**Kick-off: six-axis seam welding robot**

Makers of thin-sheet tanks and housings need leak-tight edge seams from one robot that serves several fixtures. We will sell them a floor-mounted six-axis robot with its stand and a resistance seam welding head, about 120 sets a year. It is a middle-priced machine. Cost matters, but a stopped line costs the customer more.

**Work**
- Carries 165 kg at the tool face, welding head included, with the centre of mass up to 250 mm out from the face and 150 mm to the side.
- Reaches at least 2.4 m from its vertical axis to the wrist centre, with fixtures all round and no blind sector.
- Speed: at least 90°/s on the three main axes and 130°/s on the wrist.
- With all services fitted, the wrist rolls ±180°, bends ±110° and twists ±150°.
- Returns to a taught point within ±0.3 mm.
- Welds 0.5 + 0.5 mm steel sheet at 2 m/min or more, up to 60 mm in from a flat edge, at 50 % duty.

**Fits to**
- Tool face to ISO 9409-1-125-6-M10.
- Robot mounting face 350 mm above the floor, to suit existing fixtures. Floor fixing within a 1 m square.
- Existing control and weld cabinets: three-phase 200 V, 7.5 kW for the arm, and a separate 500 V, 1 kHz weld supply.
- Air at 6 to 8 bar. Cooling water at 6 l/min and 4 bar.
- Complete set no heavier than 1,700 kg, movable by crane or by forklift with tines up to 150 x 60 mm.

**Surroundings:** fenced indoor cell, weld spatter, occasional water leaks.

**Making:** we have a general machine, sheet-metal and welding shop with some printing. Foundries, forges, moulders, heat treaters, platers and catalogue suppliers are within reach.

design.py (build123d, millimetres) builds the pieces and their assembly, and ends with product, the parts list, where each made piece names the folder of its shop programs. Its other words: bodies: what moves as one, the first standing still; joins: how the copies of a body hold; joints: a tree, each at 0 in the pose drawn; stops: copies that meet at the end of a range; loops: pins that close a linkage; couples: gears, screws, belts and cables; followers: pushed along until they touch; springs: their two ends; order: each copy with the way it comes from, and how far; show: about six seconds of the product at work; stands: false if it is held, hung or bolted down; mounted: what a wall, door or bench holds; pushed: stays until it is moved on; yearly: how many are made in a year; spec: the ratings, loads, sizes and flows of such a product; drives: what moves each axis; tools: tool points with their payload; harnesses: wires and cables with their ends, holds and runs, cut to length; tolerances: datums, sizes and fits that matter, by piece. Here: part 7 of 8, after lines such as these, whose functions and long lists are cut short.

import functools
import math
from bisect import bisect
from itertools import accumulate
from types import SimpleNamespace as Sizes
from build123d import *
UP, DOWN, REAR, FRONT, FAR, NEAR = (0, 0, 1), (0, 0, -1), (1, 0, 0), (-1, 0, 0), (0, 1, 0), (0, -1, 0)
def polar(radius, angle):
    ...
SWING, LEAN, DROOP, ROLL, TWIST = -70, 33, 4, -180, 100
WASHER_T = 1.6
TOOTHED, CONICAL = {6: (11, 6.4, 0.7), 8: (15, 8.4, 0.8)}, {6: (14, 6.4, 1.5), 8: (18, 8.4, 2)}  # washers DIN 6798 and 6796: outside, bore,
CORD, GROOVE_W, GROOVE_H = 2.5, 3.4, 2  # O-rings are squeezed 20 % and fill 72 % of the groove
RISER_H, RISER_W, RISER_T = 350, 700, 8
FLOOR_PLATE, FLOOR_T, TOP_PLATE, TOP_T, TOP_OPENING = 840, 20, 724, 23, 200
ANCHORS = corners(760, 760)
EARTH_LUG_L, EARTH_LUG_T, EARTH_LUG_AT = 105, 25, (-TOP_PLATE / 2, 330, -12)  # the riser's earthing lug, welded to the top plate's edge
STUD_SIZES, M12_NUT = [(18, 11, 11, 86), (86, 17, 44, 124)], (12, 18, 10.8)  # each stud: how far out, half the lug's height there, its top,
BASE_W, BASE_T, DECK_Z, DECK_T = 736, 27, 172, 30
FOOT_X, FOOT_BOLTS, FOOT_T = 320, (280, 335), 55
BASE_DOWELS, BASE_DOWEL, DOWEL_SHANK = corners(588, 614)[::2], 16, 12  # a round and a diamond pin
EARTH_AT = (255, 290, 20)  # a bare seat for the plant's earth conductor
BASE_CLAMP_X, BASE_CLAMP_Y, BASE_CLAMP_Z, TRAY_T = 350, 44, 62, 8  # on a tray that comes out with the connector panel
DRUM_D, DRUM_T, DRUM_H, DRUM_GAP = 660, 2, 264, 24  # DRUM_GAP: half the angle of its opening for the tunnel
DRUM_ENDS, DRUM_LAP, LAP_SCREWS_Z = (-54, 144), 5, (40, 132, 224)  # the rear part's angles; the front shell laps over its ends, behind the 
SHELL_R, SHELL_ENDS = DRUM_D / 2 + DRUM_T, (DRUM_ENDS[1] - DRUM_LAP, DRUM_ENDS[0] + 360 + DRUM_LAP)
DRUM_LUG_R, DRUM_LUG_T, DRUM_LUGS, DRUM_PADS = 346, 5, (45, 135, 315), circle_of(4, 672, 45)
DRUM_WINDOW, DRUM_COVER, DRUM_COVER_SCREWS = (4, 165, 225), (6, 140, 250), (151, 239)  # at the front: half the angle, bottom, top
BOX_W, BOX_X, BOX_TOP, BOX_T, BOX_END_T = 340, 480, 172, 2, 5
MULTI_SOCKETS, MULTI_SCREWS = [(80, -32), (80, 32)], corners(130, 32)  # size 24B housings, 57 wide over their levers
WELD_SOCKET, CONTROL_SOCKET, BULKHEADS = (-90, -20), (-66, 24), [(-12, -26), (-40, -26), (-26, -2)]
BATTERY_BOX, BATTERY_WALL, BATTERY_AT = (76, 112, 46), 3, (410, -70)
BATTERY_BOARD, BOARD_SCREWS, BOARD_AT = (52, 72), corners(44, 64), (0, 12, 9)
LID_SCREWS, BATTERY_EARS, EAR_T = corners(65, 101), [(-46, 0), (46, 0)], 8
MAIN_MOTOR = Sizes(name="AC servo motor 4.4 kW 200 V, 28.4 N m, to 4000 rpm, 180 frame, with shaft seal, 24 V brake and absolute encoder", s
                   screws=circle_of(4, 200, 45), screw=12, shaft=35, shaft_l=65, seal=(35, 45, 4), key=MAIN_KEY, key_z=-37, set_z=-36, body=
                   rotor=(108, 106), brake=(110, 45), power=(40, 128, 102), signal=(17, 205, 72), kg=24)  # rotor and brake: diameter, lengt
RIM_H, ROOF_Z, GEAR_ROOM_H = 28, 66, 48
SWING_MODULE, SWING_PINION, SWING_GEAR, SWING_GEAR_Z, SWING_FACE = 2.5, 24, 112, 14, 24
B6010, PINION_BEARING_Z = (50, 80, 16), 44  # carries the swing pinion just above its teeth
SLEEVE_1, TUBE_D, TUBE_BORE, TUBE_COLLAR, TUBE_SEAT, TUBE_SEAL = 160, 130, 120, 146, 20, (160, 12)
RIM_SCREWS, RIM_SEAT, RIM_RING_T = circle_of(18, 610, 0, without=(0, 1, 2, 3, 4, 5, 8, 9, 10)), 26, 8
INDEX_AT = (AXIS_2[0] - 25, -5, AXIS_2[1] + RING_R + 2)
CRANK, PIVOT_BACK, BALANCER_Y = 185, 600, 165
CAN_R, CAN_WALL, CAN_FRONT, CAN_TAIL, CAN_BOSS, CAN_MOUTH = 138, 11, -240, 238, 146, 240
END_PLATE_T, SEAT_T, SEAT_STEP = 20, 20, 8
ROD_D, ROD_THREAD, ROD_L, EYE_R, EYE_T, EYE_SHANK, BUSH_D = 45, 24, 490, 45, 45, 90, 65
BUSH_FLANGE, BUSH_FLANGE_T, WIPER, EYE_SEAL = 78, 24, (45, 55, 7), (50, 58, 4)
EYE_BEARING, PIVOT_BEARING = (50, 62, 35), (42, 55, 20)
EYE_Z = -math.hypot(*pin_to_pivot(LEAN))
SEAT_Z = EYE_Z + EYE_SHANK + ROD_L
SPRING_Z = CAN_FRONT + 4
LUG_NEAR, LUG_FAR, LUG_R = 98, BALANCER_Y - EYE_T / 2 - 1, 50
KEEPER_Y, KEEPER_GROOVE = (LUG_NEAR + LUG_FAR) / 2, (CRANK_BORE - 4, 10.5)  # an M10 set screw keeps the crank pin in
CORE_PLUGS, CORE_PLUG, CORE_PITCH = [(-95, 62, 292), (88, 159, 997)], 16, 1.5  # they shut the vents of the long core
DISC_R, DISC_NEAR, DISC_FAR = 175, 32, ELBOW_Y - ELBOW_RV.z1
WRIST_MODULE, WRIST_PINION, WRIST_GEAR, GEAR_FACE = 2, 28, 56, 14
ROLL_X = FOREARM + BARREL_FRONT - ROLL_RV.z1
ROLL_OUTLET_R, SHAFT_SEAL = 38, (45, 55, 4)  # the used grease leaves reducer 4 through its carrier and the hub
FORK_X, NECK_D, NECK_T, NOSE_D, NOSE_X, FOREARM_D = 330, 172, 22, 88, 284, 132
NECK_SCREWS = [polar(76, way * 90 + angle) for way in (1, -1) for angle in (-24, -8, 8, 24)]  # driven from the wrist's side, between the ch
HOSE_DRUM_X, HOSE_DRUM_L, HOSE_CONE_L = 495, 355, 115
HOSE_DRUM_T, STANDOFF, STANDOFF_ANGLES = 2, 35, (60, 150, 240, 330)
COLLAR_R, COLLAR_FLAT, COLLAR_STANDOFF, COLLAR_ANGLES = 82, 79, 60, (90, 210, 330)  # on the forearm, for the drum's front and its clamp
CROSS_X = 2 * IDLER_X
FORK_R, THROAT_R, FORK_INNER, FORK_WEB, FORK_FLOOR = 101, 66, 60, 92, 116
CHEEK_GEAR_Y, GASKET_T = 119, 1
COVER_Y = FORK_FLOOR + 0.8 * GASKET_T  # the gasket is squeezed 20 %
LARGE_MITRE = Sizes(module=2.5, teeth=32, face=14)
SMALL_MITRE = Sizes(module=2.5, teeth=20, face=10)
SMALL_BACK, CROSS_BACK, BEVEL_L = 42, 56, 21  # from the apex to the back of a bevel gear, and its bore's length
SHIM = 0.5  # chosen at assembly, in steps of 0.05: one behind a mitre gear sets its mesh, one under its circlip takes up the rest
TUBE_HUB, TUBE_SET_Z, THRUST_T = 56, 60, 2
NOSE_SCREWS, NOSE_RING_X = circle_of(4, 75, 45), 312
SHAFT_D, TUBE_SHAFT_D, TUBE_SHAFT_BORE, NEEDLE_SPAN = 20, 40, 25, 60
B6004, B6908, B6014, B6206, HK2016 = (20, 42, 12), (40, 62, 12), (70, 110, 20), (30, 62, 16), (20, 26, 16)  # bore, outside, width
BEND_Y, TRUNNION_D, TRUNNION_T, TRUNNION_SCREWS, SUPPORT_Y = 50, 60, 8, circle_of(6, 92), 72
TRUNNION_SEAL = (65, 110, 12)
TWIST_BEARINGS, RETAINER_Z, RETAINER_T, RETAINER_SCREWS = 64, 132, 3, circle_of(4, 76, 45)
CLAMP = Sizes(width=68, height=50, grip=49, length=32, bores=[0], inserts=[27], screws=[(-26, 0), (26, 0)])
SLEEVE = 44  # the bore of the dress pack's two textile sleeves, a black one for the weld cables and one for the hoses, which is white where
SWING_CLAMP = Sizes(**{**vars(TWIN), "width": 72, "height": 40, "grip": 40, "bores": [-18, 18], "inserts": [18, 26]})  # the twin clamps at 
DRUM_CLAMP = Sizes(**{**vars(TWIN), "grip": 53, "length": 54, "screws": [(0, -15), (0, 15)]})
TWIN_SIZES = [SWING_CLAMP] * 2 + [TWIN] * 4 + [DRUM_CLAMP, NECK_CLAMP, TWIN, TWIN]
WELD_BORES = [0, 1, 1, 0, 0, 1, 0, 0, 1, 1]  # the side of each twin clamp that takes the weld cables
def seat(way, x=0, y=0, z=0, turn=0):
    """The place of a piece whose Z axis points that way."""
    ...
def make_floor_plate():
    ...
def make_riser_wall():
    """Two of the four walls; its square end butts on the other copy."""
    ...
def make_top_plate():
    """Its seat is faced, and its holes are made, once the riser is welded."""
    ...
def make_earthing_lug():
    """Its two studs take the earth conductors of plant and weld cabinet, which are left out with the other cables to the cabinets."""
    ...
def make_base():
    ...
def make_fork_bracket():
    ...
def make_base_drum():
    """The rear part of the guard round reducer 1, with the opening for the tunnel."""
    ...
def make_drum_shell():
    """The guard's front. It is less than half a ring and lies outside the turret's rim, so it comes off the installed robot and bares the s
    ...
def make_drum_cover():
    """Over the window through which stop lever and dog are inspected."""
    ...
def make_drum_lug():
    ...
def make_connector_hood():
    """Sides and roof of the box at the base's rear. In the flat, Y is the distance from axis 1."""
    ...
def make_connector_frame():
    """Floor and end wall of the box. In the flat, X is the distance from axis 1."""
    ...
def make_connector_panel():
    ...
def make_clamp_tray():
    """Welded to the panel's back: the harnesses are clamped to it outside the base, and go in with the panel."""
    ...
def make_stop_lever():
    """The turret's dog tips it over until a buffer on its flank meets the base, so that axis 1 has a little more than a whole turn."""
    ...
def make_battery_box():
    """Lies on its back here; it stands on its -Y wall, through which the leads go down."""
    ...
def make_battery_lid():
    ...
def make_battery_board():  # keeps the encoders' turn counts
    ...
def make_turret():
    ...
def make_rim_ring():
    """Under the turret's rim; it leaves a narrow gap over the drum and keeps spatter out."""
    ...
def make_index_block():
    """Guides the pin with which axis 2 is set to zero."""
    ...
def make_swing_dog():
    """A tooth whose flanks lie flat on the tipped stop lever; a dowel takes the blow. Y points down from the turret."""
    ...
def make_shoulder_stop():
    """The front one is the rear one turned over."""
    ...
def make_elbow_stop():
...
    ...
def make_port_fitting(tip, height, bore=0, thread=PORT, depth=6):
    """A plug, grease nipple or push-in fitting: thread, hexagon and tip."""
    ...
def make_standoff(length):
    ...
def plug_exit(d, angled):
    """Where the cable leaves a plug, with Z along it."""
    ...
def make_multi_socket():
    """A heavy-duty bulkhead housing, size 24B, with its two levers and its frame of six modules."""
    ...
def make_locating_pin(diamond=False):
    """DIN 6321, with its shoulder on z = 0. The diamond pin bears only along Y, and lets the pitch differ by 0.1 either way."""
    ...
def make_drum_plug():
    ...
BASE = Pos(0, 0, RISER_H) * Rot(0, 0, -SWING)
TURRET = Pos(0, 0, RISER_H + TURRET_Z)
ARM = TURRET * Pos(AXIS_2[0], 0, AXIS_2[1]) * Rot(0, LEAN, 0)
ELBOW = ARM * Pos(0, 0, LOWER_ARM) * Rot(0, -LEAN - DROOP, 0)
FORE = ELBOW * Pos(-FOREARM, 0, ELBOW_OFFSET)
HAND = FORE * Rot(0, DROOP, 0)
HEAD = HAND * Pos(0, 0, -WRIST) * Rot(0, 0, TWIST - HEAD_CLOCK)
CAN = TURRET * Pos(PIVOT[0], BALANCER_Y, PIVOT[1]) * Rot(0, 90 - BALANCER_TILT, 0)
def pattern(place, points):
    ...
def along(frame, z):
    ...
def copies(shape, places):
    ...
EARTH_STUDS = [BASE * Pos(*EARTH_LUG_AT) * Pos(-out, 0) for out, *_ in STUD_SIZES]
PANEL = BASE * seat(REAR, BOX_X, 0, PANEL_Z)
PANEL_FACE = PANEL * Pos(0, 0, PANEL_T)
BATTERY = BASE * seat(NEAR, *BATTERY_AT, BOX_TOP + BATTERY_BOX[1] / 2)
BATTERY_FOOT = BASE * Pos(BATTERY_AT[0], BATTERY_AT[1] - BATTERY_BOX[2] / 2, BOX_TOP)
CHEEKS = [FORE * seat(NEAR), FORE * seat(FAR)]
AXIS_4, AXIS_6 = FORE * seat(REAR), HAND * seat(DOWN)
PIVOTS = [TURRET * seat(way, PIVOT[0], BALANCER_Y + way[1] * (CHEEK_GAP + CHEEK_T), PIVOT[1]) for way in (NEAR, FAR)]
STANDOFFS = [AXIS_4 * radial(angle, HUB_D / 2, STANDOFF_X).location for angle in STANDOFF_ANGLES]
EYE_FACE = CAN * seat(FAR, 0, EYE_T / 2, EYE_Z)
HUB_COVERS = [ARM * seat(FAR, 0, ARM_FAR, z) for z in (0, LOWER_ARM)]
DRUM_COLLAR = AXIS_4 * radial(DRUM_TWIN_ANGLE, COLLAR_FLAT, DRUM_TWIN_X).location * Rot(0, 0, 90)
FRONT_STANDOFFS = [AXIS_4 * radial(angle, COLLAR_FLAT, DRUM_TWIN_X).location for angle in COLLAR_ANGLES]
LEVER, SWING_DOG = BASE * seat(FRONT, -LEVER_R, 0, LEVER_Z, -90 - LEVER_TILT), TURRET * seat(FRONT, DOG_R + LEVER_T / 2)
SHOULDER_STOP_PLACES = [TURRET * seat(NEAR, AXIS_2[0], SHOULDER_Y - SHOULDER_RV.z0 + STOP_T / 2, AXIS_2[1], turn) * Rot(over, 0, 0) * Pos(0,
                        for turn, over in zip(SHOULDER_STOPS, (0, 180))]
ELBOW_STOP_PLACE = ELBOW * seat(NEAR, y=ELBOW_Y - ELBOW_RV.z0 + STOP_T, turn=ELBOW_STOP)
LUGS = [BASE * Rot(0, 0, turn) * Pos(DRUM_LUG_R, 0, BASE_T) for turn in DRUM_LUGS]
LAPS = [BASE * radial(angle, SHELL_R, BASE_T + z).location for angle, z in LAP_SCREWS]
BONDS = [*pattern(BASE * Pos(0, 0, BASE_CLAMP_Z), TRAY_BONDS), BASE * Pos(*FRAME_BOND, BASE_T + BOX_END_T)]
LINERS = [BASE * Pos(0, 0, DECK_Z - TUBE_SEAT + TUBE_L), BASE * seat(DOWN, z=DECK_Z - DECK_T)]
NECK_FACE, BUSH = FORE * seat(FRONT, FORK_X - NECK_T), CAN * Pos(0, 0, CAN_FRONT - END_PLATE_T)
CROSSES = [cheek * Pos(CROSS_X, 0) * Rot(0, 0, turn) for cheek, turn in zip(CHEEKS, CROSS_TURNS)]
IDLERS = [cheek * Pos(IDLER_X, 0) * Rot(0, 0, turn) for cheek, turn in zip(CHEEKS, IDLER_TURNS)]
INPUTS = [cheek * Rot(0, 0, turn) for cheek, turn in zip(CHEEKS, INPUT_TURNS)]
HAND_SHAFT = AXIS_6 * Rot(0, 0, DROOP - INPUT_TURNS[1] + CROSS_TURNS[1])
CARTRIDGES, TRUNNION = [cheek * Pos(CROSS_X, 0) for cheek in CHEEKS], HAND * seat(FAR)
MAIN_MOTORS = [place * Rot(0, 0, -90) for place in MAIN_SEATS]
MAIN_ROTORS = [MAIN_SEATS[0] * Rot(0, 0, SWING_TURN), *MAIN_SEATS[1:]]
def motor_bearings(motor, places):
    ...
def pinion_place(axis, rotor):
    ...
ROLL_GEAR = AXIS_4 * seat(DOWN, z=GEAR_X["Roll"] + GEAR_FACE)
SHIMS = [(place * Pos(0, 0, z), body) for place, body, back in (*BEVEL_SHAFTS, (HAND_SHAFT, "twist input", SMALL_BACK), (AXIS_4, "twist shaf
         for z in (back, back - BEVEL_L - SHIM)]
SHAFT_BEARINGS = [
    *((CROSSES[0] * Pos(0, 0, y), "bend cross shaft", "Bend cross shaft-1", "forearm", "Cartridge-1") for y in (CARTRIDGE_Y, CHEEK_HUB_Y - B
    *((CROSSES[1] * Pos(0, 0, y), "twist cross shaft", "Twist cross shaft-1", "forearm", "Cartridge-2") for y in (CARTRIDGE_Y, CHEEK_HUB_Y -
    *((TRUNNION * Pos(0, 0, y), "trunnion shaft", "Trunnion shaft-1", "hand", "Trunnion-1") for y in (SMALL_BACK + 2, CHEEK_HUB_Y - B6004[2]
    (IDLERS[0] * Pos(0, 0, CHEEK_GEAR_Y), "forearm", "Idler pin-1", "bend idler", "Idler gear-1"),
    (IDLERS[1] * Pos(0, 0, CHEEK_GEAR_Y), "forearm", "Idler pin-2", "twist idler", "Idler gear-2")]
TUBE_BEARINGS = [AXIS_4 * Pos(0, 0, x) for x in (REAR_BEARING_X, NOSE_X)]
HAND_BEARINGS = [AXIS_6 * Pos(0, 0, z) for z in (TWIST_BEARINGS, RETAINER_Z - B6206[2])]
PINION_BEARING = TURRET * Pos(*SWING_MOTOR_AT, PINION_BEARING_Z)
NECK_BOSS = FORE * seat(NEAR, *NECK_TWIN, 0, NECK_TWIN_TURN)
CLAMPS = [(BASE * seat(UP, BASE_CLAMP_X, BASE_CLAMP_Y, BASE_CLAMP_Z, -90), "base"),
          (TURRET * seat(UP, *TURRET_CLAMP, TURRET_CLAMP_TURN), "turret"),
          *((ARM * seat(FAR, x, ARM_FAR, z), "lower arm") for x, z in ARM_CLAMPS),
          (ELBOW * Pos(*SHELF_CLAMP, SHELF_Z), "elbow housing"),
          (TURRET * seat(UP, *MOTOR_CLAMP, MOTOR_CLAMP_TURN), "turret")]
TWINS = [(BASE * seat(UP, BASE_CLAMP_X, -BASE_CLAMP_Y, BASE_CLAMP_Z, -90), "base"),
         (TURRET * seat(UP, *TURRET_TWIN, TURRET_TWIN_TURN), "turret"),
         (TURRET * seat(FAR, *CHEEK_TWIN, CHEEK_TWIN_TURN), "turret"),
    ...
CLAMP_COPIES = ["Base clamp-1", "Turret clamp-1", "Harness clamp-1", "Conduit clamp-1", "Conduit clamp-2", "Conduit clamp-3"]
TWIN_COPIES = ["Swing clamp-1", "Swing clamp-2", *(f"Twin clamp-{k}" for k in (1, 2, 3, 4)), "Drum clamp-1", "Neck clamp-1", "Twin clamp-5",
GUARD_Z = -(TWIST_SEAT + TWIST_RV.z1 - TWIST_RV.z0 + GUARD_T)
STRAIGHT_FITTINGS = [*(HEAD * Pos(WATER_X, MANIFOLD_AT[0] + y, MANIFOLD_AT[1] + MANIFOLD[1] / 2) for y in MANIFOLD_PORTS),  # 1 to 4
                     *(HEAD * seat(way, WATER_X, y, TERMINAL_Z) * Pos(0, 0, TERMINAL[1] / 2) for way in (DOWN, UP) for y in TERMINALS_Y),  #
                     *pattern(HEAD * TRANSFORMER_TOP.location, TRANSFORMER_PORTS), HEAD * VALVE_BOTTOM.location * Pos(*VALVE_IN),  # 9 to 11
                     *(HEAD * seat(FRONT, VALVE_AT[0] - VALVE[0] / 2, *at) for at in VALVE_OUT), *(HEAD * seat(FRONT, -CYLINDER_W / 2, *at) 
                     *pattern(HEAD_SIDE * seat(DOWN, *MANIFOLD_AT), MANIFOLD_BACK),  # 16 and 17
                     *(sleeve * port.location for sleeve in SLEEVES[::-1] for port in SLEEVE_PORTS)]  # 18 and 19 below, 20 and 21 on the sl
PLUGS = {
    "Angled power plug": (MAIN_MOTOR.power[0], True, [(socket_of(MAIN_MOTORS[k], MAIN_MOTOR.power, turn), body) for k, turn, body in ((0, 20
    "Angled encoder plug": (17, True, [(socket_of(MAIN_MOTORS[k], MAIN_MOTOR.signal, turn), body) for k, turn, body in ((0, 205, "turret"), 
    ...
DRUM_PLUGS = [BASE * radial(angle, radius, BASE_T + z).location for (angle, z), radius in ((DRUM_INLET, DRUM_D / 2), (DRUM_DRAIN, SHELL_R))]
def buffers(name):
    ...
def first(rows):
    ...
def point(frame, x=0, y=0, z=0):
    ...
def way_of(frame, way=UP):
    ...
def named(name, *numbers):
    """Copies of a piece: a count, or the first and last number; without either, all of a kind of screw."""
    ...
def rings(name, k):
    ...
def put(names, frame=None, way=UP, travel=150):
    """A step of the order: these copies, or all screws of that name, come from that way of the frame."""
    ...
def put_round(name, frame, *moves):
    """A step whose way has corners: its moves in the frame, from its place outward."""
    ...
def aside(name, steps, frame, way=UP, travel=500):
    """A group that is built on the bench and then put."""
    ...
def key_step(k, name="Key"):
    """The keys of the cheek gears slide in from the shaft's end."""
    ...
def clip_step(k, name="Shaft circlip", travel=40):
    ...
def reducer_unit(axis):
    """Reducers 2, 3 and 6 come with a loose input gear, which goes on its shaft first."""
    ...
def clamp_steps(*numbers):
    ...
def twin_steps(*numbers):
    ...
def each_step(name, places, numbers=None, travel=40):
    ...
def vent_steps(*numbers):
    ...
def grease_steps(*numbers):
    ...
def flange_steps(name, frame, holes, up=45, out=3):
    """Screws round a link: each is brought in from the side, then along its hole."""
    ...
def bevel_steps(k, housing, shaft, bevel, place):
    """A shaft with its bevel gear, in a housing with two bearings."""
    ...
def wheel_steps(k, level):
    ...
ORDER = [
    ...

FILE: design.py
    # wrist
    *aside("wrist", [
        put("Wrist fork-1"),
        *aside("hand", [
            put("Bend housing-1"), *grease_steps(7),
            *aside("hand shaft", [put("Hand shaft-1"), put(rings("Hand bearing", 2), HAND, DOWN), put(rings("Hand bearing", 1), HAND),
                                  put("Bevel shim-7", HAND), key_step(8), put("Small bevel gear-4", HAND), put("Bevel shim-8", HAND), clip_step(8),
                                  key_step(1, "Sun key"), put("Twist reducer input-1", HAND, DOWN), clip_step(1, "Sun circlip")], HAND, DOWN),
            put("Bearing retainer-1", HAND, DOWN), put("Retainer screw", HAND, DOWN), put(reducer_unit("Twist"), HAND, DOWN), put("Twist case screw", HAND, DOWN)], HAND, DOWN),
        put("Bend dowel-1", FORE, NEAR), put(reducer_unit("Bend"), FORE, NEAR), put("Bend case screw", FORE, NEAR), put("Bend carrier screw", FORE, NEAR),
        *aside("trunnion", bevel_steps(3, "Trunnion-1", "Trunnion shaft-1", "Small bevel gear-3", TRUNNION), TRUNNION),
        put("Trunnion screw", TRUNNION), put(rings("Support bearing", 1), TRUNNION), clip_step(1, "Trunnion circlip", 60), put("Trunnion seal-1", TRUNNION),
        *aside("bend cartridge", bevel_steps(1, "Cartridge-1", "Bend cross shaft-1", "Cross bevel gear-1", CHEEKS[0]), CHEEKS[0]),
        *aside("twist cartridge", bevel_steps(2, "Cartridge-2", "Twist cross shaft-1", "Small bevel gear-2", CHEEKS[1]), CHEEKS[1]),
        key_step(7),
        *(step for k, cheek in enumerate(CHEEKS, 1) for step in (
            put(named("Cartridge screw", 4 * k - 3, 4 * k), cheek),
            *aside(f"idler {k}", [put(f"Idler gear-{k}"), put(rings("Shaft bearing", 6 + k), cheek), clip_step(k, "Idler circlip"), put(f"Idler pin-{k}", cheek),
                                  put(f"Gear spacer-{k}", cheek, DOWN)], cheek),
            put([f"Cheek gear-{k}", f"Cheek gear-{k + 2}"], cheek), clip_step(2 * k), clip_step(8 - k), put(f"Fork gasket-{k}", cheek), put(f"Fork cover-{k}", cheek),
            put(named("Fork cover screw", 8 * k - 7, 8 * k), cheek), *grease_steps(4 + k))),
        put("Hose guard-1", HAND, NEAR), put("Guard screw", HAND, DOWN),
        put("Tool flange-1", HAND, DOWN), put("Twist carrier screw", HAND, DOWN), *vent_steps(9)], FORE, FRONT),
    *flange_steps("Fork washer", NECK_FACE, NECK_SCREWS), *flange_steps("Fork screw", NECK_FACE, NECK_SCREWS, 50),
    # welding head
    *aside("head top", [put("Head top plate-1"), put(["Centring ring-1", "Head dowel-1"], HEAD)], HEAD, DOWN), put("Head bolt", HEAD, DOWN),

    *aside("head", [
        put("Head face plate-1"), put(named("Guide rail", 2), HEAD, NEAR), put("Rail screw", HEAD, NEAR), put(named("Guide carriage", 2), HEAD),
        put("Carrier block-1", HEAD, NEAR), put("Carrier block screw", HEAD, NEAR), put(named("Carrier dowel", 2), HEAD, NEAR),
        *aside("upper spindle", [*wheel_steps(1, "Upper"), put(["Cylinder barrel-1", "Cylinder piston-1"], HEAD)], HEAD, NEAR), put("Upper carrier screw", HEAD, NEAR),
        put("Cylinder screw", HEAD, NEAR), *aside("lower spindle", wheel_steps(2, "Lower"), HEAD, NEAR), put("Lower carrier screw", HEAD, NEAR),
        *each_step("Wheel motor plug", first(PLUGS["Wheel motor plug"][2]), travel=20), *each_step("Straight fitting", STRAIGHT_FITTINGS, range(18, 22)),
        *aside("upper pole", [put("Upper bus-1"), put("Cooling block-1", HEAD, REAR), put(["Shunt bus half-1", "Shunt sleeve half-1"], HEAD, FRONT), put("Bus shunt screw", HEAD, REAR),
                              *(put_round(f"Shunt {name}-{k}", HEAD, (-16, 0, 0), (0, 0, 150)) for name in ("washer", "nut") for k in (1, 2))], HEAD, FAR),
        put(named("Joint washer", 13, 16), HEAD, FRONT), put("Sleeve shunt screw", HEAD, FRONT),
        put("Lower bus-1", HEAD, REAR), put(named("Joint washer", 9, 12), HEAD, REAR), put("Bus screw", HEAD, REAR),
        put(named("Bus support", 2), HEAD, REAR), put("Inner support screw", HEAD, REAR),
        put("Head side plate-2", HEAD, FRONT),
        *aside("transformer", [put("Head back plate-1"), put(["Transformer-1", "Air valve-1"], HEAD, FAR), put("Transformer screw", HEAD, NEAR), put("Valve screw", HEAD, NEAR)], HEAD, FAR),
        put(named("Far side screw", 4, 9), HEAD, FRONT), put(named("Joint washer", 8), HEAD, REAR), put(named("Tongue screw", 8), HEAD, REAR),
        put("Head side plate-1", HEAD, REAR), put(named("Near side screw", 4, 9), HEAD, REAR), put("Outer support screw", HEAD, REAR),
        put("Cooling block-2", HEAD, REAR), put("Cooling block screw", HEAD, REAR), *each_step("Straight fitting", STRAIGHT_FITTINGS, range(5, 9)),
        *aside("manifold", [put("Water manifold-1"), put("Gallery plug-1", HEAD, FAR), *each_step("Straight fitting", STRAIGHT_FITTINGS, (1, 2, 3, 4, 16, 17))], HEAD, REAR),
        put("Manifold screw", HEAD, REAR), *each_step("Straight fitting", STRAIGHT_FITTINGS, range(9, 16)),
        put("Head hatch-1", HEAD, REAR), put("Hatch screw", HEAD, REAR), put("Head foot-1", HEAD, DOWN), put(named("Foot screw", 2), HEAD, REAR), put(named("Foot screw", 3, 4), HEAD, FRONT),
        put(named("Seam wheel", 2), HEAD, NEAR), put("Upper wheel screw", HEAD, NEAR), put("Lower wheel screw", HEAD, NEAR)], HEAD, DOWN),
    put(named("Near side screw", 3), HEAD, REAR, 50), put(named("Far side screw", 3), HEAD, FRONT, 50),
    put(named("Side dowel", 4), HEAD, REAR, 50), put(named("Side dowel", 5, 8), HEAD, FRONT, 50),
    # plugs; then the harnesses are laid, the clamps shut on them, and the panel goes in with its tray
    *(step for name, (_, _, seats) in PLUGS.items() if name != "Wheel motor plug" for step in each_step(name, first(seats), travel=20)),
    put("Bond washer-4", BASE, travel=20), put("Bond screw-4", BASE, travel=20),
    *aside("connector panel", [
        put("Connector panel-1"), put("Clamp tray-1", PANEL, DOWN), put([*named("Robot socket", 2), "Weld socket-1", "Control socket-1", *named("Bulkhead union", 3)], PANEL),
        put("Socket screw", PANEL), put(["Weld socket nut-1", "Control socket nut-1", *named("Bulkhead nut", 3)], PANEL, DOWN, 40),
        put(named("Bond washer", 3), BASE, travel=20), put(named("Bond screw", 3), BASE, travel=20), *clamp_steps(1), *twin_steps(1)], PANEL),
    put("Panel screw", PANEL), *clamp_steps(6, 2, 3, 4), *twin_steps(2, 3, 4, 5),
    *aside("shelf", [put("Cable shelf-1"), *clamp_steps(5), *twin_steps(6)], ELBOW, FRONT, 150), put("Shelf screw", ELBOW, FAR),
    put("Clamp spacer-1", NECK_BOSS, travel=15), *twin_steps(7, 8, 9, 10),
    put("Battery lid-1", BATTERY), put(named("Lid screw", 4), BATTERY)]


# ================================================================ Wiring
# The cabinet is left out; all cables and hoses end on the base's panel.
#   Motor rails, 3 x 200 V from six servo drives: 28 A for each of motors 1 to 3, 10 A for each of 4 to 6, and 2.5 times that for seconds;
#     socket 1; loose fine-stranded PTFE cores, which bear the twist of axis 1, in closed sleeves, and in corrugated conduit to motors 1 and 2.
#   Brake rail, 24 V from the cabinet's six brake outputs: 1 A each, a pair beside the motor's cores. The brakes close by spring.
#   Encoder rail, 5 V 0.15 A from each drive; socket 2, a thin supply pair and a thin screened serial pair an encoder.
#   Backup rail, 3.6 V 0.2 mA from the battery board: a pair of wires to each encoder.
#   Weld rail, 500 V 1 kHz 64 A from the weld inverter, which is fused and earthed in its cabinet: weld socket to transformer,
#     in a closed sleeve all the way; 16 mm2 is what the M40 contacts take, and silicone lets it carry the current. The signal pairs beside it are screened.
#     The transformer's thermal switch goes back through the control socket, and stops the inverter.
#   Weld circuit, 8 kA at 50 % duty: tongue, upper bus, shunt, sleeve, shaft and wheel, the work, and back through the insulated lower wheel and its bus.
#   Earth: a core of its own to each motor and to the transformer, and the earth screw on the base. The earth contacts of socket 1 and of the weld socket
#     are wired to the panel's tray, and that to the box, each on a bare seat with a toothed washer; toothed washers on the drum's lugs tie box and drum to the base.
#   Axis 1 twists all within 0.35 m, by 510 degrees a metre: only loose fine-stranded cores and pairs up to 3.2 across, good for 560, pass it, each bundle in its own greased sleeve.
#     From the turret on, the cables of the wrist motors, of encoders 3 to 6 and of the head have their jackets.
#     In the dress pack, cables and hoses each run in a textile sleeve, which is loose enough to turn on them.
#   Head rail, 24 V from the weld controller: 2 A for each wheel motor, 0.1 A for the air valve; control socket.
#   The two-channel stop circuit in the cabinet drops the drives, the brake rail and the weld inverter together.
def via(frame, *points):
    return [point(frame, *p) for p in points]


def wire_end(copy, by, frame, way=UP, **more):
    return {"on": copy, "by": by, "at": point(frame), "out": way_of(frame, way), **more}


def plug_end(unit, name, k, pins, **more):
    d, angled, seats = PLUGS[name]
    return wire_end(unit, f"M{d} {pins}", seats[k - 1][0] * plug_exit(d, angled), drawn=f"{name}-{k}", keyed=f"key position {k}", **more)


def panel_end(socket, by, at, depth, **more):
    return wire_end("Connector panel-1", by, PANEL_FACE * Pos(*at, -depth), DOWN, drawn=socket, fitted_in_place=True, **more)


def fitting_end(k):
    return wire_end(f"Straight fitting-{k}", "fitting", along(STRAIGHT_FITTINGS[k - 1], 20))


def breakout(frame, at, way):
    return {"at": point(frame, *at), "along": way_of(frame, Vector(way).normalized())}


def clamp_holds(names, sizes, clamps, bores):
    groups = {"base": "@connector panel", "elbow housing": "@shelf"}
    return {f"c{k}": {"by": name, "after": groups.get(body, name), **breakout(place, (clamp.bores[bore], 0, clamp.height / 2), FAR)}
            for k, (name, clamp, (place, body), bore) in enumerate(zip(names, sizes, clamps, bores), 1)}


def run(cover, *stations):
    return {"via": list(stations), "cover": cover}


def cable(kind, d, start, end, pins, cores):
    """Cores: net, colour and amps of each, on the pins from these on."""
    return {"kind": kind, "d": d, "from": start, "to": end, "cores": [[net, str(pins[0] + k), str(pins[1] + k), colour, amps] for k, (net, colour, amps) in enumerate(cores)]}


def screened_pair(start, end, pins, nets):
    return cable("2x0.14 screened robot cable", 3.2, start, end, pins, [(nets[0], "green", 0.02), (nets[1], "yellow", 0.02)])


def loose_pair(start, end, pins, nets, mm2, amps):
    return [[net, f"{start}.{pins[0] + k}", f"{end}.{pins[1] + k}", f"{mm2} mm2 PTFE flex 600 V {colour}", amps] for k, (net, colour) in enumerate(zip(nets, ("brown", "blue")))]


def head_cable(kind, d, end, pins, cores):
    """Its outer jacket ends on the turret."""
    return cable(f"{kind} screened robot cable 600 V", d, "jackets", end, pins, cores)


def bond_end(k, way):
    return wire_end(f"Bond screw-{k}", "ring M6", along(BONDS[k - 1], TOOTHED[6][2]), way, row=list(UP))


def bond_wire(net, start, end):
    return [net, start, end, "10 mm2 PTFE flex 600 V green-yellow", 0]


def motor_cores(k):
    amps = 28 if k <= 3 else 10
    return [*((f"{phase}{k}", colour, amps) for phase, colour in zip("UVW", ("brown", "black", "grey"))), (f"PE{k}", "green-yellow", 0)]


def motor_end(k):
    """Where a motor's loose cores end, and on which pin they start there: a main motor's at its plug, a wrist motor's at its cable's jacket."""
    return (f"m{k}", 1) if k <= 3 else ("jackets", 6 * k - 23)


def motor_wires(k):
    end, pin = motor_end(k)
    return [[net, f"power.{6 * k - 5 + j}", f"{end}.{pin + j}", f"{10 if k <= 3 else 1.5} mm2 PTFE flex 600 V {colour}", amps] for j, (net, colour, amps) in enumerate(motor_cores(k))]


def motor_cables(k):
    """Thin pairs for brake, encoder supply, data and battery; from the turret on, the cables of the motors on the elbow."""
    (end, pin), (encoder, first_pin) = motor_end(k), (f"e{k}", 1) if k <= 2 else ("jackets", 6 * k + 1)
    brake, supply = [(f"BRAKE{k}", "white", 1), (f"0BRAKE{k}", "blue", 1)], [(f"E{k} +5V", "brown", 0.15), (f"E{k} GND", "blue", 0.15)]
    data, backup = [(f"DATA{k}+", "green", 0.02), (f"DATA{k}-", "yellow", 0.02)], [("BAT", "orange", 0.001), ("0BAT", "violet", 0.001)]
    cables = [cable("2x0.5 PTFE robot cable 600 V", 3.2, "power", end, (6 * k - 1, pin + 4), brake),
              cable("2x0.25 PTFE robot cable", 2.6, "signal", encoder, (4 * k - 3, first_pin), supply),
              screened_pair("signal", encoder, (4 * k - 1, first_pin + 2), [net for net, *_ in data]),
              cable("2x0.14 PTFE robot cable", 2.4, "battery", encoder, (2 * k - 1, first_pin + 4), backup)]
    if k > 2:
        cables.append(cable("6x0.25 screened robot cable", 6.1, encoder, f"e{k}", (first_pin, 1), supply + data + backup))
    if k > 3:
        cables.append(cable("6x1.5 PTFE robot cable 600 V", 9, end, f"m{k}", (pin, 1), motor_cores(k) + [(net, f"{colour} 0.5 mm2", amps) for net, colour, amps in brake]))
    return cables


MOTOR_PLUGS = [("Main motor frame-1", "Angled", 1), ("Main motor frame-2", "Shoulder", 1), ("Main motor frame-3", "Angled", 2), *((f"Wrist motor frame-{k}", "Wrist", k) for k in (1, 2, 3))]
ROBOT_HARNESS = {
    "name": "Robot", "after": "Valve plug-1",
    "ends": {**{end: panel_end(f"Robot socket-{k}", "heavy-duty 37", MULTI_SOCKETS[k - 1], 10, amps=40, keyed=f"coding pin {k}") for k, end in ((1, "power"), (2, "signal"))},
             "battery": {"board": "Battery board-1", "ref": "J1", "fitted_in_place": True}, "pe": bond_end(1, FAR),
             "jackets": {"by": "strip", "body": "turret", **breakout(CLAMPS[1][0], (0, 45, CLAMP.height / 2), FAR)},
             **{f"{end}{k}": plug_end(motor, f"{kind} {use} plug", copy, 6, fitted_in_place=True)
                for k, (motor, kind, copy) in enumerate(MOTOR_PLUGS, 1) for end, use in (("m", "power"), ("e", "encoder"))}},
    "holds": {**clamp_holds(CLAMP_COPIES, [CLAMP] * 6, CLAMPS, [0] * 6),
              "b1": breakout(TURRET, (-120, -285, 215), (1, -0.1, 1)), "b3": breakout(ELBOW, (-215, -165, -60), (0.4, -0.2, -1)),
              "b4": breakout(ELBOW, (-175, -205, 190), (0.8, -0.4, 0.7))},
    "runs": [run("tape", "power", 136, "c1"), run("tape", "signal", 146, "c1"), ["power", 125, "pe"],
             run("sleeve", "battery", 300, *via(BATTERY, (3, -32, 32), (0, -52, 23), (0, -75, 23)), *via(BASE, (410, -45, 152), (400, 25, 115)), "c1"),
             run("sleeve", "c1", 910, *via(BASE, (140, 55, 50), (0, 35, 65)), *via(TURRET, (-25, -28, -150), (-18, -28, 40), (-70, -55, 112)), "c6"),
             run("grey conduit 26", "c6", 269, *via(TURRET, (-220, -230, 110), (-185, -280, 150)), "b1"), run("grey sleeve", "b1", 95, "m1"), run("grey sleeve", "b1", 190, "e1"),
             run("grey conduit 16", "c6", 177, *via(TURRET, (-255, -210, 95)), "m2"), run("grey conduit 10", "c6", 280, *via(TURRET, (-250, -265, 115)), "e2"),
             run("sleeve", "c1", 920, *via(BASE, (140, 20, 45), (-5, -5, 50)), *via(TURRET, (12, -38, -150), (18, -28, 50), (15, 60, 150)), "c2"),
             run("sleeve", "c2", 46, "jackets"), run("sleeve", "jackets", 600, *via(TURRET, (-150, 310, 150), (-270, 300, 270), (-285, 280, 400)), "c3"),
             run("sleeve", "c3", 765, *via(ARM, (-34, 250, 330), (-28, 195, 460), (-15, 195, 640), (-15, 250, 780)), "c4"),
             run("sleeve 32", "c4", 692, *via(ARM, (-25, 278, 933), (-21, 323, 1151)), *via(ELBOW, (-226, 232, 90)), "c5"),
             run("sleeve 26", "c5", 350, *via(ELBOW, (-228, 20, 70), (-220, -85, 35)), "b3"), run("sleeve 24", "b3", 180, "m3"), run("sleeve 12", "b3", 200, "e3"),
             run("sleeve 26", "c5", 390, *via(ELBOW, (-228, 20, 70), (-225, -130, 100)), "b4"),
             *(run("sleeve 16" if end[0] == "m" else "sleeve 12", "b4", length, *via(ELBOW, at), end) for end, length, at in (
                 ("m4", 320, (-70, -190, 255)), ("e4", 360, (-50, -210, 258)), ("m5", 250, (-80, -225, 300)), ("e5", 270, (-50, -215, 305)),
                 ("m6", 205, (-85, -225, 210)), ("e6", 230, (-60, -215, 210))))],
    "wires": [*(wire for k in range(1, 7) for wire in motor_wires(k)), bond_wire("PE BOX", "power.37", "pe")],
    "cables": [each for k in range(1, 7) for each in motor_cables(k)]}


def behind_swing_clamp(bore):
    return breakout(TWINS[1][0], (SWING_CLAMP.bores[bore], 45, SWING_CLAMP.height / 2), FAR)


def turret_ways(s):
    """Through axis 1, and round the turret's rear; s is 1 for the hoses and -1 for the weld cables, which lie side by side."""
    return ([*via(BASE, (150, 18 * s - 40, 55), (45 + 20 * s, 12 * s - 32, 62 + 8 * s)), *via(TURRET, (2 - 14 * s, 14 + 8 * s, -140), (4 - 14 * s, 20 + 8 * s, 30), (70 - 12 * s, 55 + 18 * s, 108))],
            via(TURRET, (320 - 20 * s, 190, 115), (320 - 22 * s, 340, 170), (240, 420, 240 + 26 * s)))


def round_drum(*points):
    return [point(AXIS_4, *polar(radius, angle), x) for radius, angle, x in points]


# The dress pack from the turret's cheek to the head: over the shoulder, up the lower arm, over the elbow, round the drum, along the forearm, behind the guard, and round the flange
DARK, PALE = f"sleeve {SLEEVE}", f"white sleeve {SLEEVE}"
WELD_RUNS = [
    run(DARK, "c3", 950, *via(TURRET, (-60, 440, 262), (-158, 440, 400)), *via(ARM, (32, 360, 330)), "c4"),
    run(DARK, "c4", 382, "c5"),
    run(DARK, "c5", 715, *via(ARM, (40, 278, 1020), (50, 320, 1150)), *via(ELBOW, (-196, 251, 128)), "c6"),
    run(DARK, "c6", 892, *round_drum((232, 281, 865), (222, 273, 800), (244, 193, 734), (144, 183, 752)), "c7"),
    run(DARK, "c7", 350, *round_drum((140, 168, 520), (150, 184, 410)), "c8"),
    run(DARK, "c8", 435, *via(FORE, (190, -179, -83), (24, -199, -75)), "c9"),
    run(DARK, "c9", 760, *via(HAND, (28, -192, -259), (78, -236, -315), (150, -49, -319), (233, 26, -292)), "c10")]
HOSE_RUNS = [
    run(DARK, "c3", 925, *via(TURRET, (-60, 440, 318), (-102, 440, 400)), *via(ARM, (88, 360, 330)), "c4"),
    run(DARK, "c4", 382, "c5"),
    run(DARK, "c5", 786, *via(ARM, (100, 296, 1030), (42, 320, 1169)), *via(ELBOW, (-170, 274, 80)), "c6"),
    run(PALE, "c6", 834, *round_drum((164, 278, 874), (172, 259, 776), (172, 207, 792), (156, 178, 712)), "c7"),
    run("braid", "c7", 360, *round_drum((140, 148, 520), (150, 166, 410)), "c8"),
    run("braid", "c8", 468, *via(FORE, (130, -191, 37), (-30, -193, -56)), "c9"),
    run(PALE, "c9", 740, *via(HAND, (-17, -189, -239), (27, -286, -325), (120, -113, -360), (160, -69, -304)), "c10")]
HEAD_LEADS = [
    run("sleeve", "c10", 180, "transformer"),
    run("sleeve", "c10", 590, *via(HEAD, (98, 150, -150), (90, 130, -240), (90, 128, -440), (70, 145, -540), (25, 150, -560)), "valve"),
    run("sleeve", "c10", 270, *via(HEAD, (96, 150, -150), (95, 110, -200), (60, 88, -175), (15, 84, -170)), "w1"),
    run("sleeve", "c10", 720, *via(HEAD, (100, 146, -150), (90, 120, -240), (90, 120, -470), (66, 122, -550), (45, 112, -620), (15, 92, -640)), "w2")]
HEAD_FEEDS = [
    run("blue sleeve 36", "c10", 305, *via(HEAD, (112, 104, -190), (112, 92, -300)), "fan"),
    ["fan", 146, "f4"], ["fan", 160, *via(HEAD, (108, 56, -490)), "f2"], ["fan", 280, *via(HEAD, (112, 125, -490), (80, 146, -535)), "f11"]]
HEAD_PAIRS = [*((f"w{k}", (4 * k - 3, 1), (f"24V W{k}", f"0V W{k}"), 0.75, 2) for k in (1, 2)),  # plug, first pins, nets, mm2, amps
              ("valve", (9, 1), ("VALVE", "0V VALVE"), 0.5, 0.1), ("transformer", (11, 4), ("THERMO 1", "THERMO 2"), 0.5, 0.01)]
WELD_HARNESS = {
    "name": "Weld", "after": "Valve plug-1",
    "ends": {"weld": panel_end("Weld socket-1", "M40 4", WELD_SOCKET, 12), "control": panel_end("Control socket-1", "M23 12", CONTROL_SOCKET, 12),
             "transformer": plug_end("Transformer-1", "Weld plug", 1, 5), "valve": plug_end("Air valve-1", "Valve plug", 1, 3),
             **{f"w{k}": plug_end(f"Wheel motor-{k}", "Wheel motor plug", k, 4) for k in (1, 2)}, "pe": bond_end(2, NEAR),
             "jackets": {"by": "strip", "body": "turret", **behind_swing_clamp(WELD_BORES[1])}},
    "holds": clamp_holds(TWIN_COPIES, TWIN_SIZES, TWINS, WELD_BORES),
    "runs": [run("tape", "weld", 146, "c1"), run("tape", "control", 144, "c1"), ["weld", 112, "pe"],
             run("sleeve", "c1", 855, *turret_ways(-1)[0], "c2"), run("sleeve", "c2", 46, "jackets"), run("sleeve 32", "jackets", 585, *turret_ways(-1)[1], "c3"),
             *WELD_RUNS, *HEAD_LEADS],
    "wires": [*([net, f"weld.{k}", f"transformer.{k}", f"16 mm2 silicone flex 600 V {colour}", amps]
                for k, (net, colour, amps) in enumerate((("WELD U", "black", 64), ("WELD V", "black", 64), ("PE", "green-yellow", 0)), 1)), bond_wire("PE BOX", "weld.4", "pe"),
              *(wire for _, pins, nets, mm2, amps in HEAD_PAIRS for wire in loose_pair("control", "jackets", (pins[0], pins[0]), nets, mm2, amps))],
    "cables": [*(screened_pair("control", "jackets", (4 * k - 1, 4 * k - 1), (f"SPEED{k}", f"TACHO{k}")) for k in (1, 2)),
               *(head_cable("4x0.75", 6.9, end, pins, [(nets[0], "brown", amps), (nets[1], "blue", amps), (f"SPEED{k}", "green 0.14 mm2", 0.02), (f"TACHO{k}", "yellow 0.14 mm2", 0.02)])
                 for k, (end, pins, nets, _, amps) in enumerate(HEAD_PAIRS[:2], 1)),
               *(head_cable("2x0.5", 5.3, end, pins, [(nets[0], "brown", amps), (nets[1], "blue", amps)]) for end, pins, nets, _, amps in HEAD_PAIRS[2:])]}
BOND_HARNESS = {"name": "Box bond", "after": "Bond washer-4", "ends": {"tray": bond_end(3, FAR), "box": bond_end(4, REAR)}, "runs": [["tray", 150, "box"]],
                "wires": [bond_wire("PE BOX", "tray", "box")]}


def hose(medium, start, end):
    return {"kind": f"blue PU {medium} hose", "d": 12, "from": start, "to": end}


SERVICE_HARNESS = {
    "name": "Water and air", "after": "Valve plug-1",
    "ends": {**{f"u{k}": wire_end(f"Bulkhead union-{k}", "fitting", PANEL_FACE * Pos(*at, -14), DOWN) for k, at in enumerate(BULKHEADS, 1)},
             **{f"f{k}": fitting_end(k) for k in (2, 4, 11)}},
    "holds": {**clamp_holds(TWIN_COPIES, TWIN_SIZES, TWINS, [1 - bore for bore in WELD_BORES]), "sleeve": behind_swing_clamp(1 - WELD_BORES[1]),
              "fan": breakout(HEAD, (112, 92, -410), DOWN)},
    "runs": [*([f"u{k}", length, "c1"] for k, length in enumerate((137, 127, 133), 1)),
             run("spiral", "c1", 870, *turret_ways(1)[0], "c2"), run("braid", "c2", 46, "sleeve"), run("grey sleeve 34", "sleeve", 540, *turret_ways(1)[1], "c3"),
             *HOSE_RUNS, *HEAD_FEEDS],
    "cables": [hose("water", "u1", "f4"), hose("water", "u2", "f2"), hose("air", "u3", "f11")]}

# On the head the water runs in series through cooling block, transformer, upper wheel, cooling block and lower wheel; the air goes from the valve to both ends of the cylinder
HEAD_HOSES = [("water", 3, 6, 105, []), ("water", 8, 9, 430, [(96, 25, -230), (75, 15, -150), (50, 50, -95), (55, 115, -90)]),
              ("water", 10, 20, 340, [(25, 105, -105), (5, 20, -140), (0, -30, -195)]), ("water", 21, 7, 310, [(22, -45, -198), (65, -12, -205), (98, -30, -260)]),
              ("water", 5, 1, 108, []), ("water", 16, 19, 166, [(28, -20, -615), (12, -60, -612)]), ("water", 18, 17, 178, [(-8, -25, -615), (8, 25, -612)]),
              ("air", 12, 14, 500, [(-95, 135, -420), (-100, -40, -220), (-95, -130, -160)]), ("air", 13, 15, 585, [(-105, 160, -410), (-110, -30, -160), (-95, -130, -85)])]
HARNESSES = [ROBOT_HARNESS, WELD_HARNESS, BOND_HARNESS, SERVICE_HARNESS,
             *({"name": f"Head hose {k}", "ends": {"a": fitting_end(a), "b": fitting_end(b)}, "runs": [["a", length, *via(HEAD, *points), "b"]], "cables": [hose(medium, "a", "b")]}
               for k, (medium, a, b, length, points) in enumerate(HEAD_HOSES, 1))]


if __name__ == "__main__":
    assembly = Compound(children=[
        Rot(0, 0, -SWING) * make_floor_plate(),  # Floor plate-1
        *copies(make_riser_wall(), [Rot(0, 0, turn - SWING) * seat(NEAR, RISER_T - RISER_W / 2, RISER_W / 2, (RISER_H + FLOOR_T - TOP_T) / 2) for turn in (0, 180)]),  # Riser wall
        BASE * Pos(0, 0, -TOP_T) * make_top_plate(),  # Top plate-1
        *copies(make_pin(24, 46, -46), pattern(Rot(0, 0, -SWING) * Pos(0, 0, 46), ANCHORS)),  # Anchor stud
        *copies(make_nut(24, 36, 21.5), pattern(Rot(0, 0, -SWING) * Pos(0, 0, FLOOR_T), ANCHORS)),  # Anchor nut
        BASE * Plane(EARTH_LUG_AT, x_dir=FRONT, z_dir=FAR).location * Pos(0, 0, -EARTH_LUG_T / 2) * make_earthing_lug(),  # Earthing lug-1
        along(EARTH_STUDS[0], STUD_SIZES[0][2]) * make_stud(STUD_SIZES[0][3]),  # Inner earth stud-1
        along(EARTH_STUDS[1], STUD_SIZES[1][2]) * make_stud(STUD_SIZES[1][3]),  # Outer earth stud-1
        *copies(make_nut(*M12_NUT), [EARTH_STUDS[k] * along(seat(way), STUD_SIZES[k][1]) for k, way in ((0, DOWN), (1, DOWN), (1, UP))]),  # Earth nut
        BASE * make_base(),  # Base-1
        BASE * Pos(*BASE_DOWELS[0]) * make_locating_pin(),  # Base dowel-1
        BASE * Plane((*BASE_DOWELS[1], 0), x_dir=(*BASE_DOWELS[0], 0)).location * make_locating_pin(diamond=True),  # Diamond pin-1
        LEVER * make_stop_lever(),  # Stop lever-1
        SWING_DOG * make_swing_dog(),  # Swing dog-1
        *copies(make_shoulder_stop(), SHOULDER_STOP_PLACES),  # Shoulder stop
        ELBOW_STOP_PLACE * make_elbow_stop(),  # Elbow stop-1
        *buffers("Swing buffer"),  # Swing buffer
        *buffers("Rear buffer"),  # Rear buffer
        *buffers("Front buffer"),  # Front buffer
        *buffers("Elbow buffer"),  # Elbow buffer
        *copies(make_drum_plug(), DRUM_PLUGS),  # Drum plug
        BASE * Pos(0, 0, BASE_T) * Rot(0, 0, 180 - DRUM_COVER[0]) * make_drum_cover(),  # Drum cover-1
        *copies(make_tapping_screw(8), [BASE * seat(FRONT, -SHELL_R - DRUM_T, 0, BASE_T + z) for z in DRUM_COVER_SCREWS]),  # Drum cover screw
        BASE * Pos(*EARTH_AT) * make_washer(16, 8.4, WASHER_T),  # Earth washer-1
        *copies(make_fork_bracket(), [BASE * Pos(x, 0, BASE_T) * Rot(0, 0, turn) for x in (FOOT_X, -FOOT_X) for turn in (90, -90)]),  # Fork bracket
        BASE * seat(UP, z=BASE_T, turn=DRUM_ENDS[0]) * make_base_drum(),  # Base drum-1
        BASE * seat(UP, z=BASE_T, turn=SHELL_ENDS[0]) * make_drum_shell(),  # Drum shell-1
        *copies(make_nut(5, 9, 4), [along(place, -2 * DRUM_T - 4.04) for place in LAPS]),  # Shell nut
        *copies(make_drum_lug(), LUGS),  # Drum lug
        *copies(make_washer(*TOOTHED[8]), [along(place, DRUM_LUG_T) for place in LUGS]),  # Drum washer
        *copies(make_washer(*TOOTHED[6]), BONDS),  # Bond washer
        BASE * seat(FAR, 0, -BOX_W / 2, BASE_T, -90) * make_connector_hood(),  # Connector hood-1
        BASE * Pos(0, 0, BASE_T) * make_connector_frame(),  # Connector frame-1
        PANEL * make_connector_panel(),  # Connector panel-1
        BASE * Pos(0, 0, BASE_CLAMP_Z - TRAY_T) * make_clamp_tray(),  # Clamp tray-1
        *copies(make_multi_socket(), pattern(PANEL_FACE, MULTI_SOCKETS)),  # Robot socket
        PANEL_FACE * Pos(*WELD_SOCKET) * make_port_fitting(40, 24, thread=40, depth=12),  # Weld socket-1
        PANEL * Pos(*WELD_SOCKET, -6) * make_nut(40, 46, 6),  # Weld socket nut-1
        PANEL_FACE * Pos(*CONTROL_SOCKET) * make_port_fitting(23, 20, thread=23, depth=12),  # Control socket-1
        PANEL * Pos(*CONTROL_SOCKET, -5) * make_nut(23, 27, 5),  # Control socket nut-1
        *copies(make_port_fitting(14, 18, 7, 14, 14), pattern(PANEL_FACE, BULKHEADS)),  # Bulkhead union
        *copies(make_nut(14, 17, 4), pattern(PANEL * Pos(0, 0, -4), BULKHEADS)),  # Bulkhead nut
        BATTERY * make_battery_box(),  # Battery box-1
        BATTERY * Pos(*BOARD_AT) * make_battery_board(),  # Battery board-1
        BATTERY * Pos(0, 0, BATTERY_BOX[2]) * make_battery_lid(),  # Battery lid-1
        *copies(make_tapping_screw(8), pattern(BATTERY * Pos(*BOARD_AT) * Pos(0, 0, 1.6), BOARD_SCREWS)),  # Board screw
        *copies(make_tapping_screw(9.5), pattern(BATTERY * Pos(0, 0, BATTERY_BOX[2] + 2), LID_SCREWS)),  # Lid screw
        *copies(make_nut(5, 8, 4.7), pattern(BATTERY_FOOT * Pos(0, 0, -BOX_T - 4.7), BATTERY_EARS)),  # Battery box nut
        BASE * Pos(0, 0, DECK_Z - TUBE_SEAT) * make_cable_tube(),  # Cable tube-1
        *copies(make_tube_liner(), LINERS),  # Tube liner
        TURRET * make_turret(),  # Turret-1
        TURRET * Pos(0, 0, -RIM_RING_T) * make_rim_ring(),  # Rim ring-1
        TURRET * Pos(*INDEX_AT) * make_index_block(),  # Index block-1
        TURRET * seat(DOWN, z=GEAR_ROOM_H + TUBE_SEAL[1]) * make_lip_seal(TUBE_SEAL[0] + 0.3, TUBE_D - 1, TUBE_SEAL[1]),  # Tube seal-1
        TURRET * Pos(0, 0, SWING_GEAR_Z) * make_centre_gear(),  # Centre gear-1

        MAIN_ROTORS[0] * Pos(0, 0, SWING_PINION_Z) * make_swing_pinion(),  # Swing pinion-1
        PINION_BEARING * make_inner_ring(B6010),  # Pinion bearing inner ring-1
        PINION_BEARING * make_outer_ring(B6010),  # Pinion bearing outer ring-1
        ARM * make_lower_arm(),  # Lower arm-1
        *copies(make_hub_cover(), HUB_COVERS),  # Hub cover
        *copies(make_port_fitting(CORE_PLUG, 6, thread=CORE_PLUG, depth=8), [ARM * seat(NEAR, *at) for at in CORE_PLUGS]),  # Core plug
        ARM * seat(FAR, CRANK, LUG_NEAR) * make_crank_pin(),  # Crank pin-1
        ARM * seat(REAR, CRANK + KEEPER_GROOVE[0] / 2 + 25, KEEPER_Y) * make_set_screw(10, 25),  # Keeper screw-1
        *copies(make_pivot_pin(), PIVOTS),  # Pivot pin
        CAN * make_balancer_housing(),  # Balancer housing-1
        CAN * Pos(0, 0, CAN_FRONT) * make_balancer_end_plate(),  # Balancer end plate-1
        BUSH * make_balancer_bush(),  # Balancer bush-1
        BUSH * seat(DOWN, z=WIPER[2] - BUSH_FLANGE_T) * make_shaft_seal(WIPER),  # Rod wiper-1
        CAN * Pos(0, 0, CAN_TAIL) * make_balancer_cap(),  # Balancer cap-1
        *copies(make_needle_bearing(PIVOT_BEARING), [CAN * seat(way) * Pos(0, 0, CAN_BOSS - PIVOT_BEARING[2]) for way in (NEAR, FAR)]),  # Pivot bearing
        CAN * Pos(0, 0, SPRING_Z) * make_outer_spring(),  # Outer spring-1
        CAN * Pos(0, 0, SPRING_Z + SEAT_STEP) * make_inner_spring(),  # Inner spring-1
        CAN * Pos(0, 0, EYE_Z + EYE_SHANK) * make_balancer_rod(),  # Balancer rod-1
        CAN * Pos(0, 0, SEAT_Z) * make_spring_seat(),  # Spring seat-1
        CAN * Pos(0, 0, SEAT_Z + 20 + SEAT_T) * make_nut(24, 36, 21.5),  # Rod nut-1
        CAN * seat(FAR, 0, -EYE_T / 2, EYE_Z, -90) * make_rod_eye(),  # Rod eye-1
        CAN * seat(FAR, 0, -EYE_BEARING[2] / 2, EYE_Z) * make_needle_bearing(EYE_BEARING),  # Eye bearing-1
        EYE_FACE * make_eye_cap(),  # Eye cap-1
        *copies(make_shaft_seal(EYE_SEAL), [along(CAN * seat(way, z=EYE_Z), EYE_BEARING[2] / 2 + 0.5) for way in (NEAR, FAR)]),  # Eye seal
        ELBOW * make_elbow_housing(),  # Elbow housing-1
        ELBOW * seat(FAR, y=DISC_FAR, turn=-90) * make_cable_shelf(),  # Cable shelf-1
        pinion_place("Roll", 0) * make_roll_pinion(),  # Roll pinion-1
        pinion_place("Bend", 1) * make_bend_pinion(),  # Bend pinion-1
        pinion_place("Twist", 2) * make_twist_pinion(),  # Twist pinion-1
        ROLL_GEAR * make_roll_gear(),  # Roll gear-1
        AXIS_4 * Pos(0, 0, GEAR_X["Bend"]) * make_bend_gear(),  # Bend gear-1
        *copies(make_ring(36, SHAFT_D + 0.1, 0, THRUST_T), [along(AXIS_4, x) for x in (CROSS_X + SMALL_BACK + SHIM, GEAR_X["Twist"] - THRUST_T)]),  # Thrust washer
        AXIS_4 * Pos(0, 0, GEAR_X["Twist"]) * make_twist_gear(),  # Twist gear-1
        AXIS_4 * Pos(0, 0, ROOT_X) * make_forearm_hub(),  # Forearm hub-1
        along(AXIS_4, ROLL_X) * make_ring(B6908[1] - 0.5, 52, -1, 0),  # Bearing spring-1
        AXIS_4 * make_forearm(),  # Forearm-1
        along(AXIS_4, NOSE_X - RETAINER_T) * make_nose_retainer(),  # Nose retainer-1
        along(AXIS_4, NOSE_RING_X + GROOVE_W / 2) * make_o_ring(NOSE_D - 2 * GROOVE_H),  # Nose O-ring-1
        *copies(make_shaft_seal(SHAFT_SEAL), [AXIS_4 * seat(way, z=x) for way, x in zip((DOWN, UP), SEALS_X)]),  # Shaft seal
        *copies(make_standoff(STANDOFF), STANDOFFS),  # Standoff
        *copies(make_standoff(COLLAR_STANDOFF), FRONT_STANDOFFS),  # Front standoff
        *copies(make_clamp_pillar(), pattern(DRUM_COLLAR, DRUM_CLAMP.screws)),  # Clamp pillar
        along(AXIS_4, HOSE_DRUM_X) * make_hose_drum(),  # Hose drum-1
        *copies(make_ring(20, 10.5, 0, 2), pattern(NECK_FACE, NECK_SCREWS)),  # Fork washer
        AXIS_4 * make_bend_shaft(),  # Bend shaft-1
        AXIS_4 * make_twist_shaft(),  # Twist shaft-1
        *copies(make_inner_ring(B6908), TUBE_BEARINGS),  # Tube bearing inner ring
        *copies(make_outer_ring(B6908), TUBE_BEARINGS),  # Tube bearing outer ring
        *copies(make_needle_bearing(HK2016, 0.06), [AXIS_4 * Pos(0, 0, x) for x in NEEDLES_X]),  # Needle bearing
        AXIS_4 * Pos(0, 0, CROSS_X) * make_mitre_gear(LARGE_MITRE, TUBE_SHAFT_D, TUBE_HUB, NOSE_X - CROSS_X - SHIM, TUBE_SET_Z),  # Tube bevel gear-1
        along(AXIS_4, NOSE_X - SHIM) * make_washer(47, TUBE_SHAFT_D + 0.1, SHIM),  # Tube shim-1
        *copies(make_washer(28, SHAFT_D + 0.1, SHIM), first(SHIMS)),  # Bevel shim
        CROSSES[0] * make_mitre_gear(LARGE_MITRE, SHAFT_D, 48, CROSS_BACK),  # Cross bevel gear-1
        *copies(make_mitre_gear(SMALL_MITRE, SHAFT_D, 36, SMALL_BACK), [AXIS_4 * Pos(0, 0, CROSS_X), CROSSES[1], INPUTS[1], HAND_SHAFT]),  # Small bevel gear
        FORE * make_wrist_fork(),  # Wrist fork-1
        *copies(make_fork_gasket(), [place * Pos(0, 0, FORK_FLOOR) for place in CHEEKS]),  # Fork gasket
        *copies(make_fork_cover(), [place * Pos(0, 0, COVER_Y) for place in CHEEKS]),  # Fork cover
        *copies(make_cartridge(), CARTRIDGES),  # Cartridge
        CROSSES[0] * make_bend_cross_shaft(),  # Bend cross shaft-1
        CROSSES[1] * make_twist_cross_shaft(),  # Twist cross shaft-1
        *copies(make_cheek_gear(), [place * seat(DOWN, z=CHEEK_GEAR_Y + GEAR_FACE) for place in CROSSES + INPUTS]),  # Cheek gear
        *copies(make_idler_gear(), [place * Pos(0, 0, CHEEK_GEAR_Y) for place in IDLERS]),  # Idler gear
        *copies(make_idler_pin(), IDLERS),  # Idler pin
        *copies(make_gear_spacer(), [place * Pos(0, 0, FORK_FLOOR) for place in IDLERS]),  # Gear spacer
        *copies(make_inner_ring(B6004), first(SHAFT_BEARINGS)),  # Shaft bearing inner ring
        *copies(make_outer_ring(B6004), first(SHAFT_BEARINGS)),  # Shaft bearing outer ring
        HAND * make_bend_housing(),  # Bend housing-1
        TRUNNION * make_trunnion(),  # Trunnion-1
        INPUTS[1] * make_trunnion_shaft(),  # Trunnion shaft-1
        TRUNNION * Pos(0, 0, SUPPORT_Y) * make_inner_ring(B6014),  # Support bearing inner ring-1
        TRUNNION * Pos(0, 0, SUPPORT_Y) * make_outer_ring(B6014),  # Support bearing outer ring-1
        TRUNNION * Pos(0, 0, SUPPORT_Y + B6014[2] + 8) * make_shaft_seal(TRUNNION_SEAL),  # Trunnion seal-1
        HAND_SHAFT * make_hand_shaft(),  # Hand shaft-1
        *copies(make_inner_ring(B6206), HAND_BEARINGS),  # Hand bearing inner ring
        *copies(make_outer_ring(B6206), HAND_BEARINGS),  # Hand bearing outer ring
        AXIS_6 * Pos(0, 0, RETAINER_Z) * make_bearing_retainer(),  # Bearing retainer-1
        HAND * seat(UP, z=GUARD_Z, turn=-90) * make_hose_guard(),  # Hose guard-1
        HEAD * make_tool_flange(),  # Tool flange-1
        *copies(make_motor_frame(MAIN_MOTOR), MAIN_MOTORS),  # Main motor frame
        *copies(make_motor_stator(MAIN_MOTOR), MAIN_MOTORS),  # Main motor stator
        *copies(make_motor_rotor(MAIN_MOTOR), MAIN_ROTORS),  # Main motor rotor
        *motor_bearings(MAIN_MOTOR, MAIN_MOTORS),  # Main motor bearing
        *copies(make_motor_brake(MAIN_MOTOR), MAIN_MOTORS),  # Main motor brake
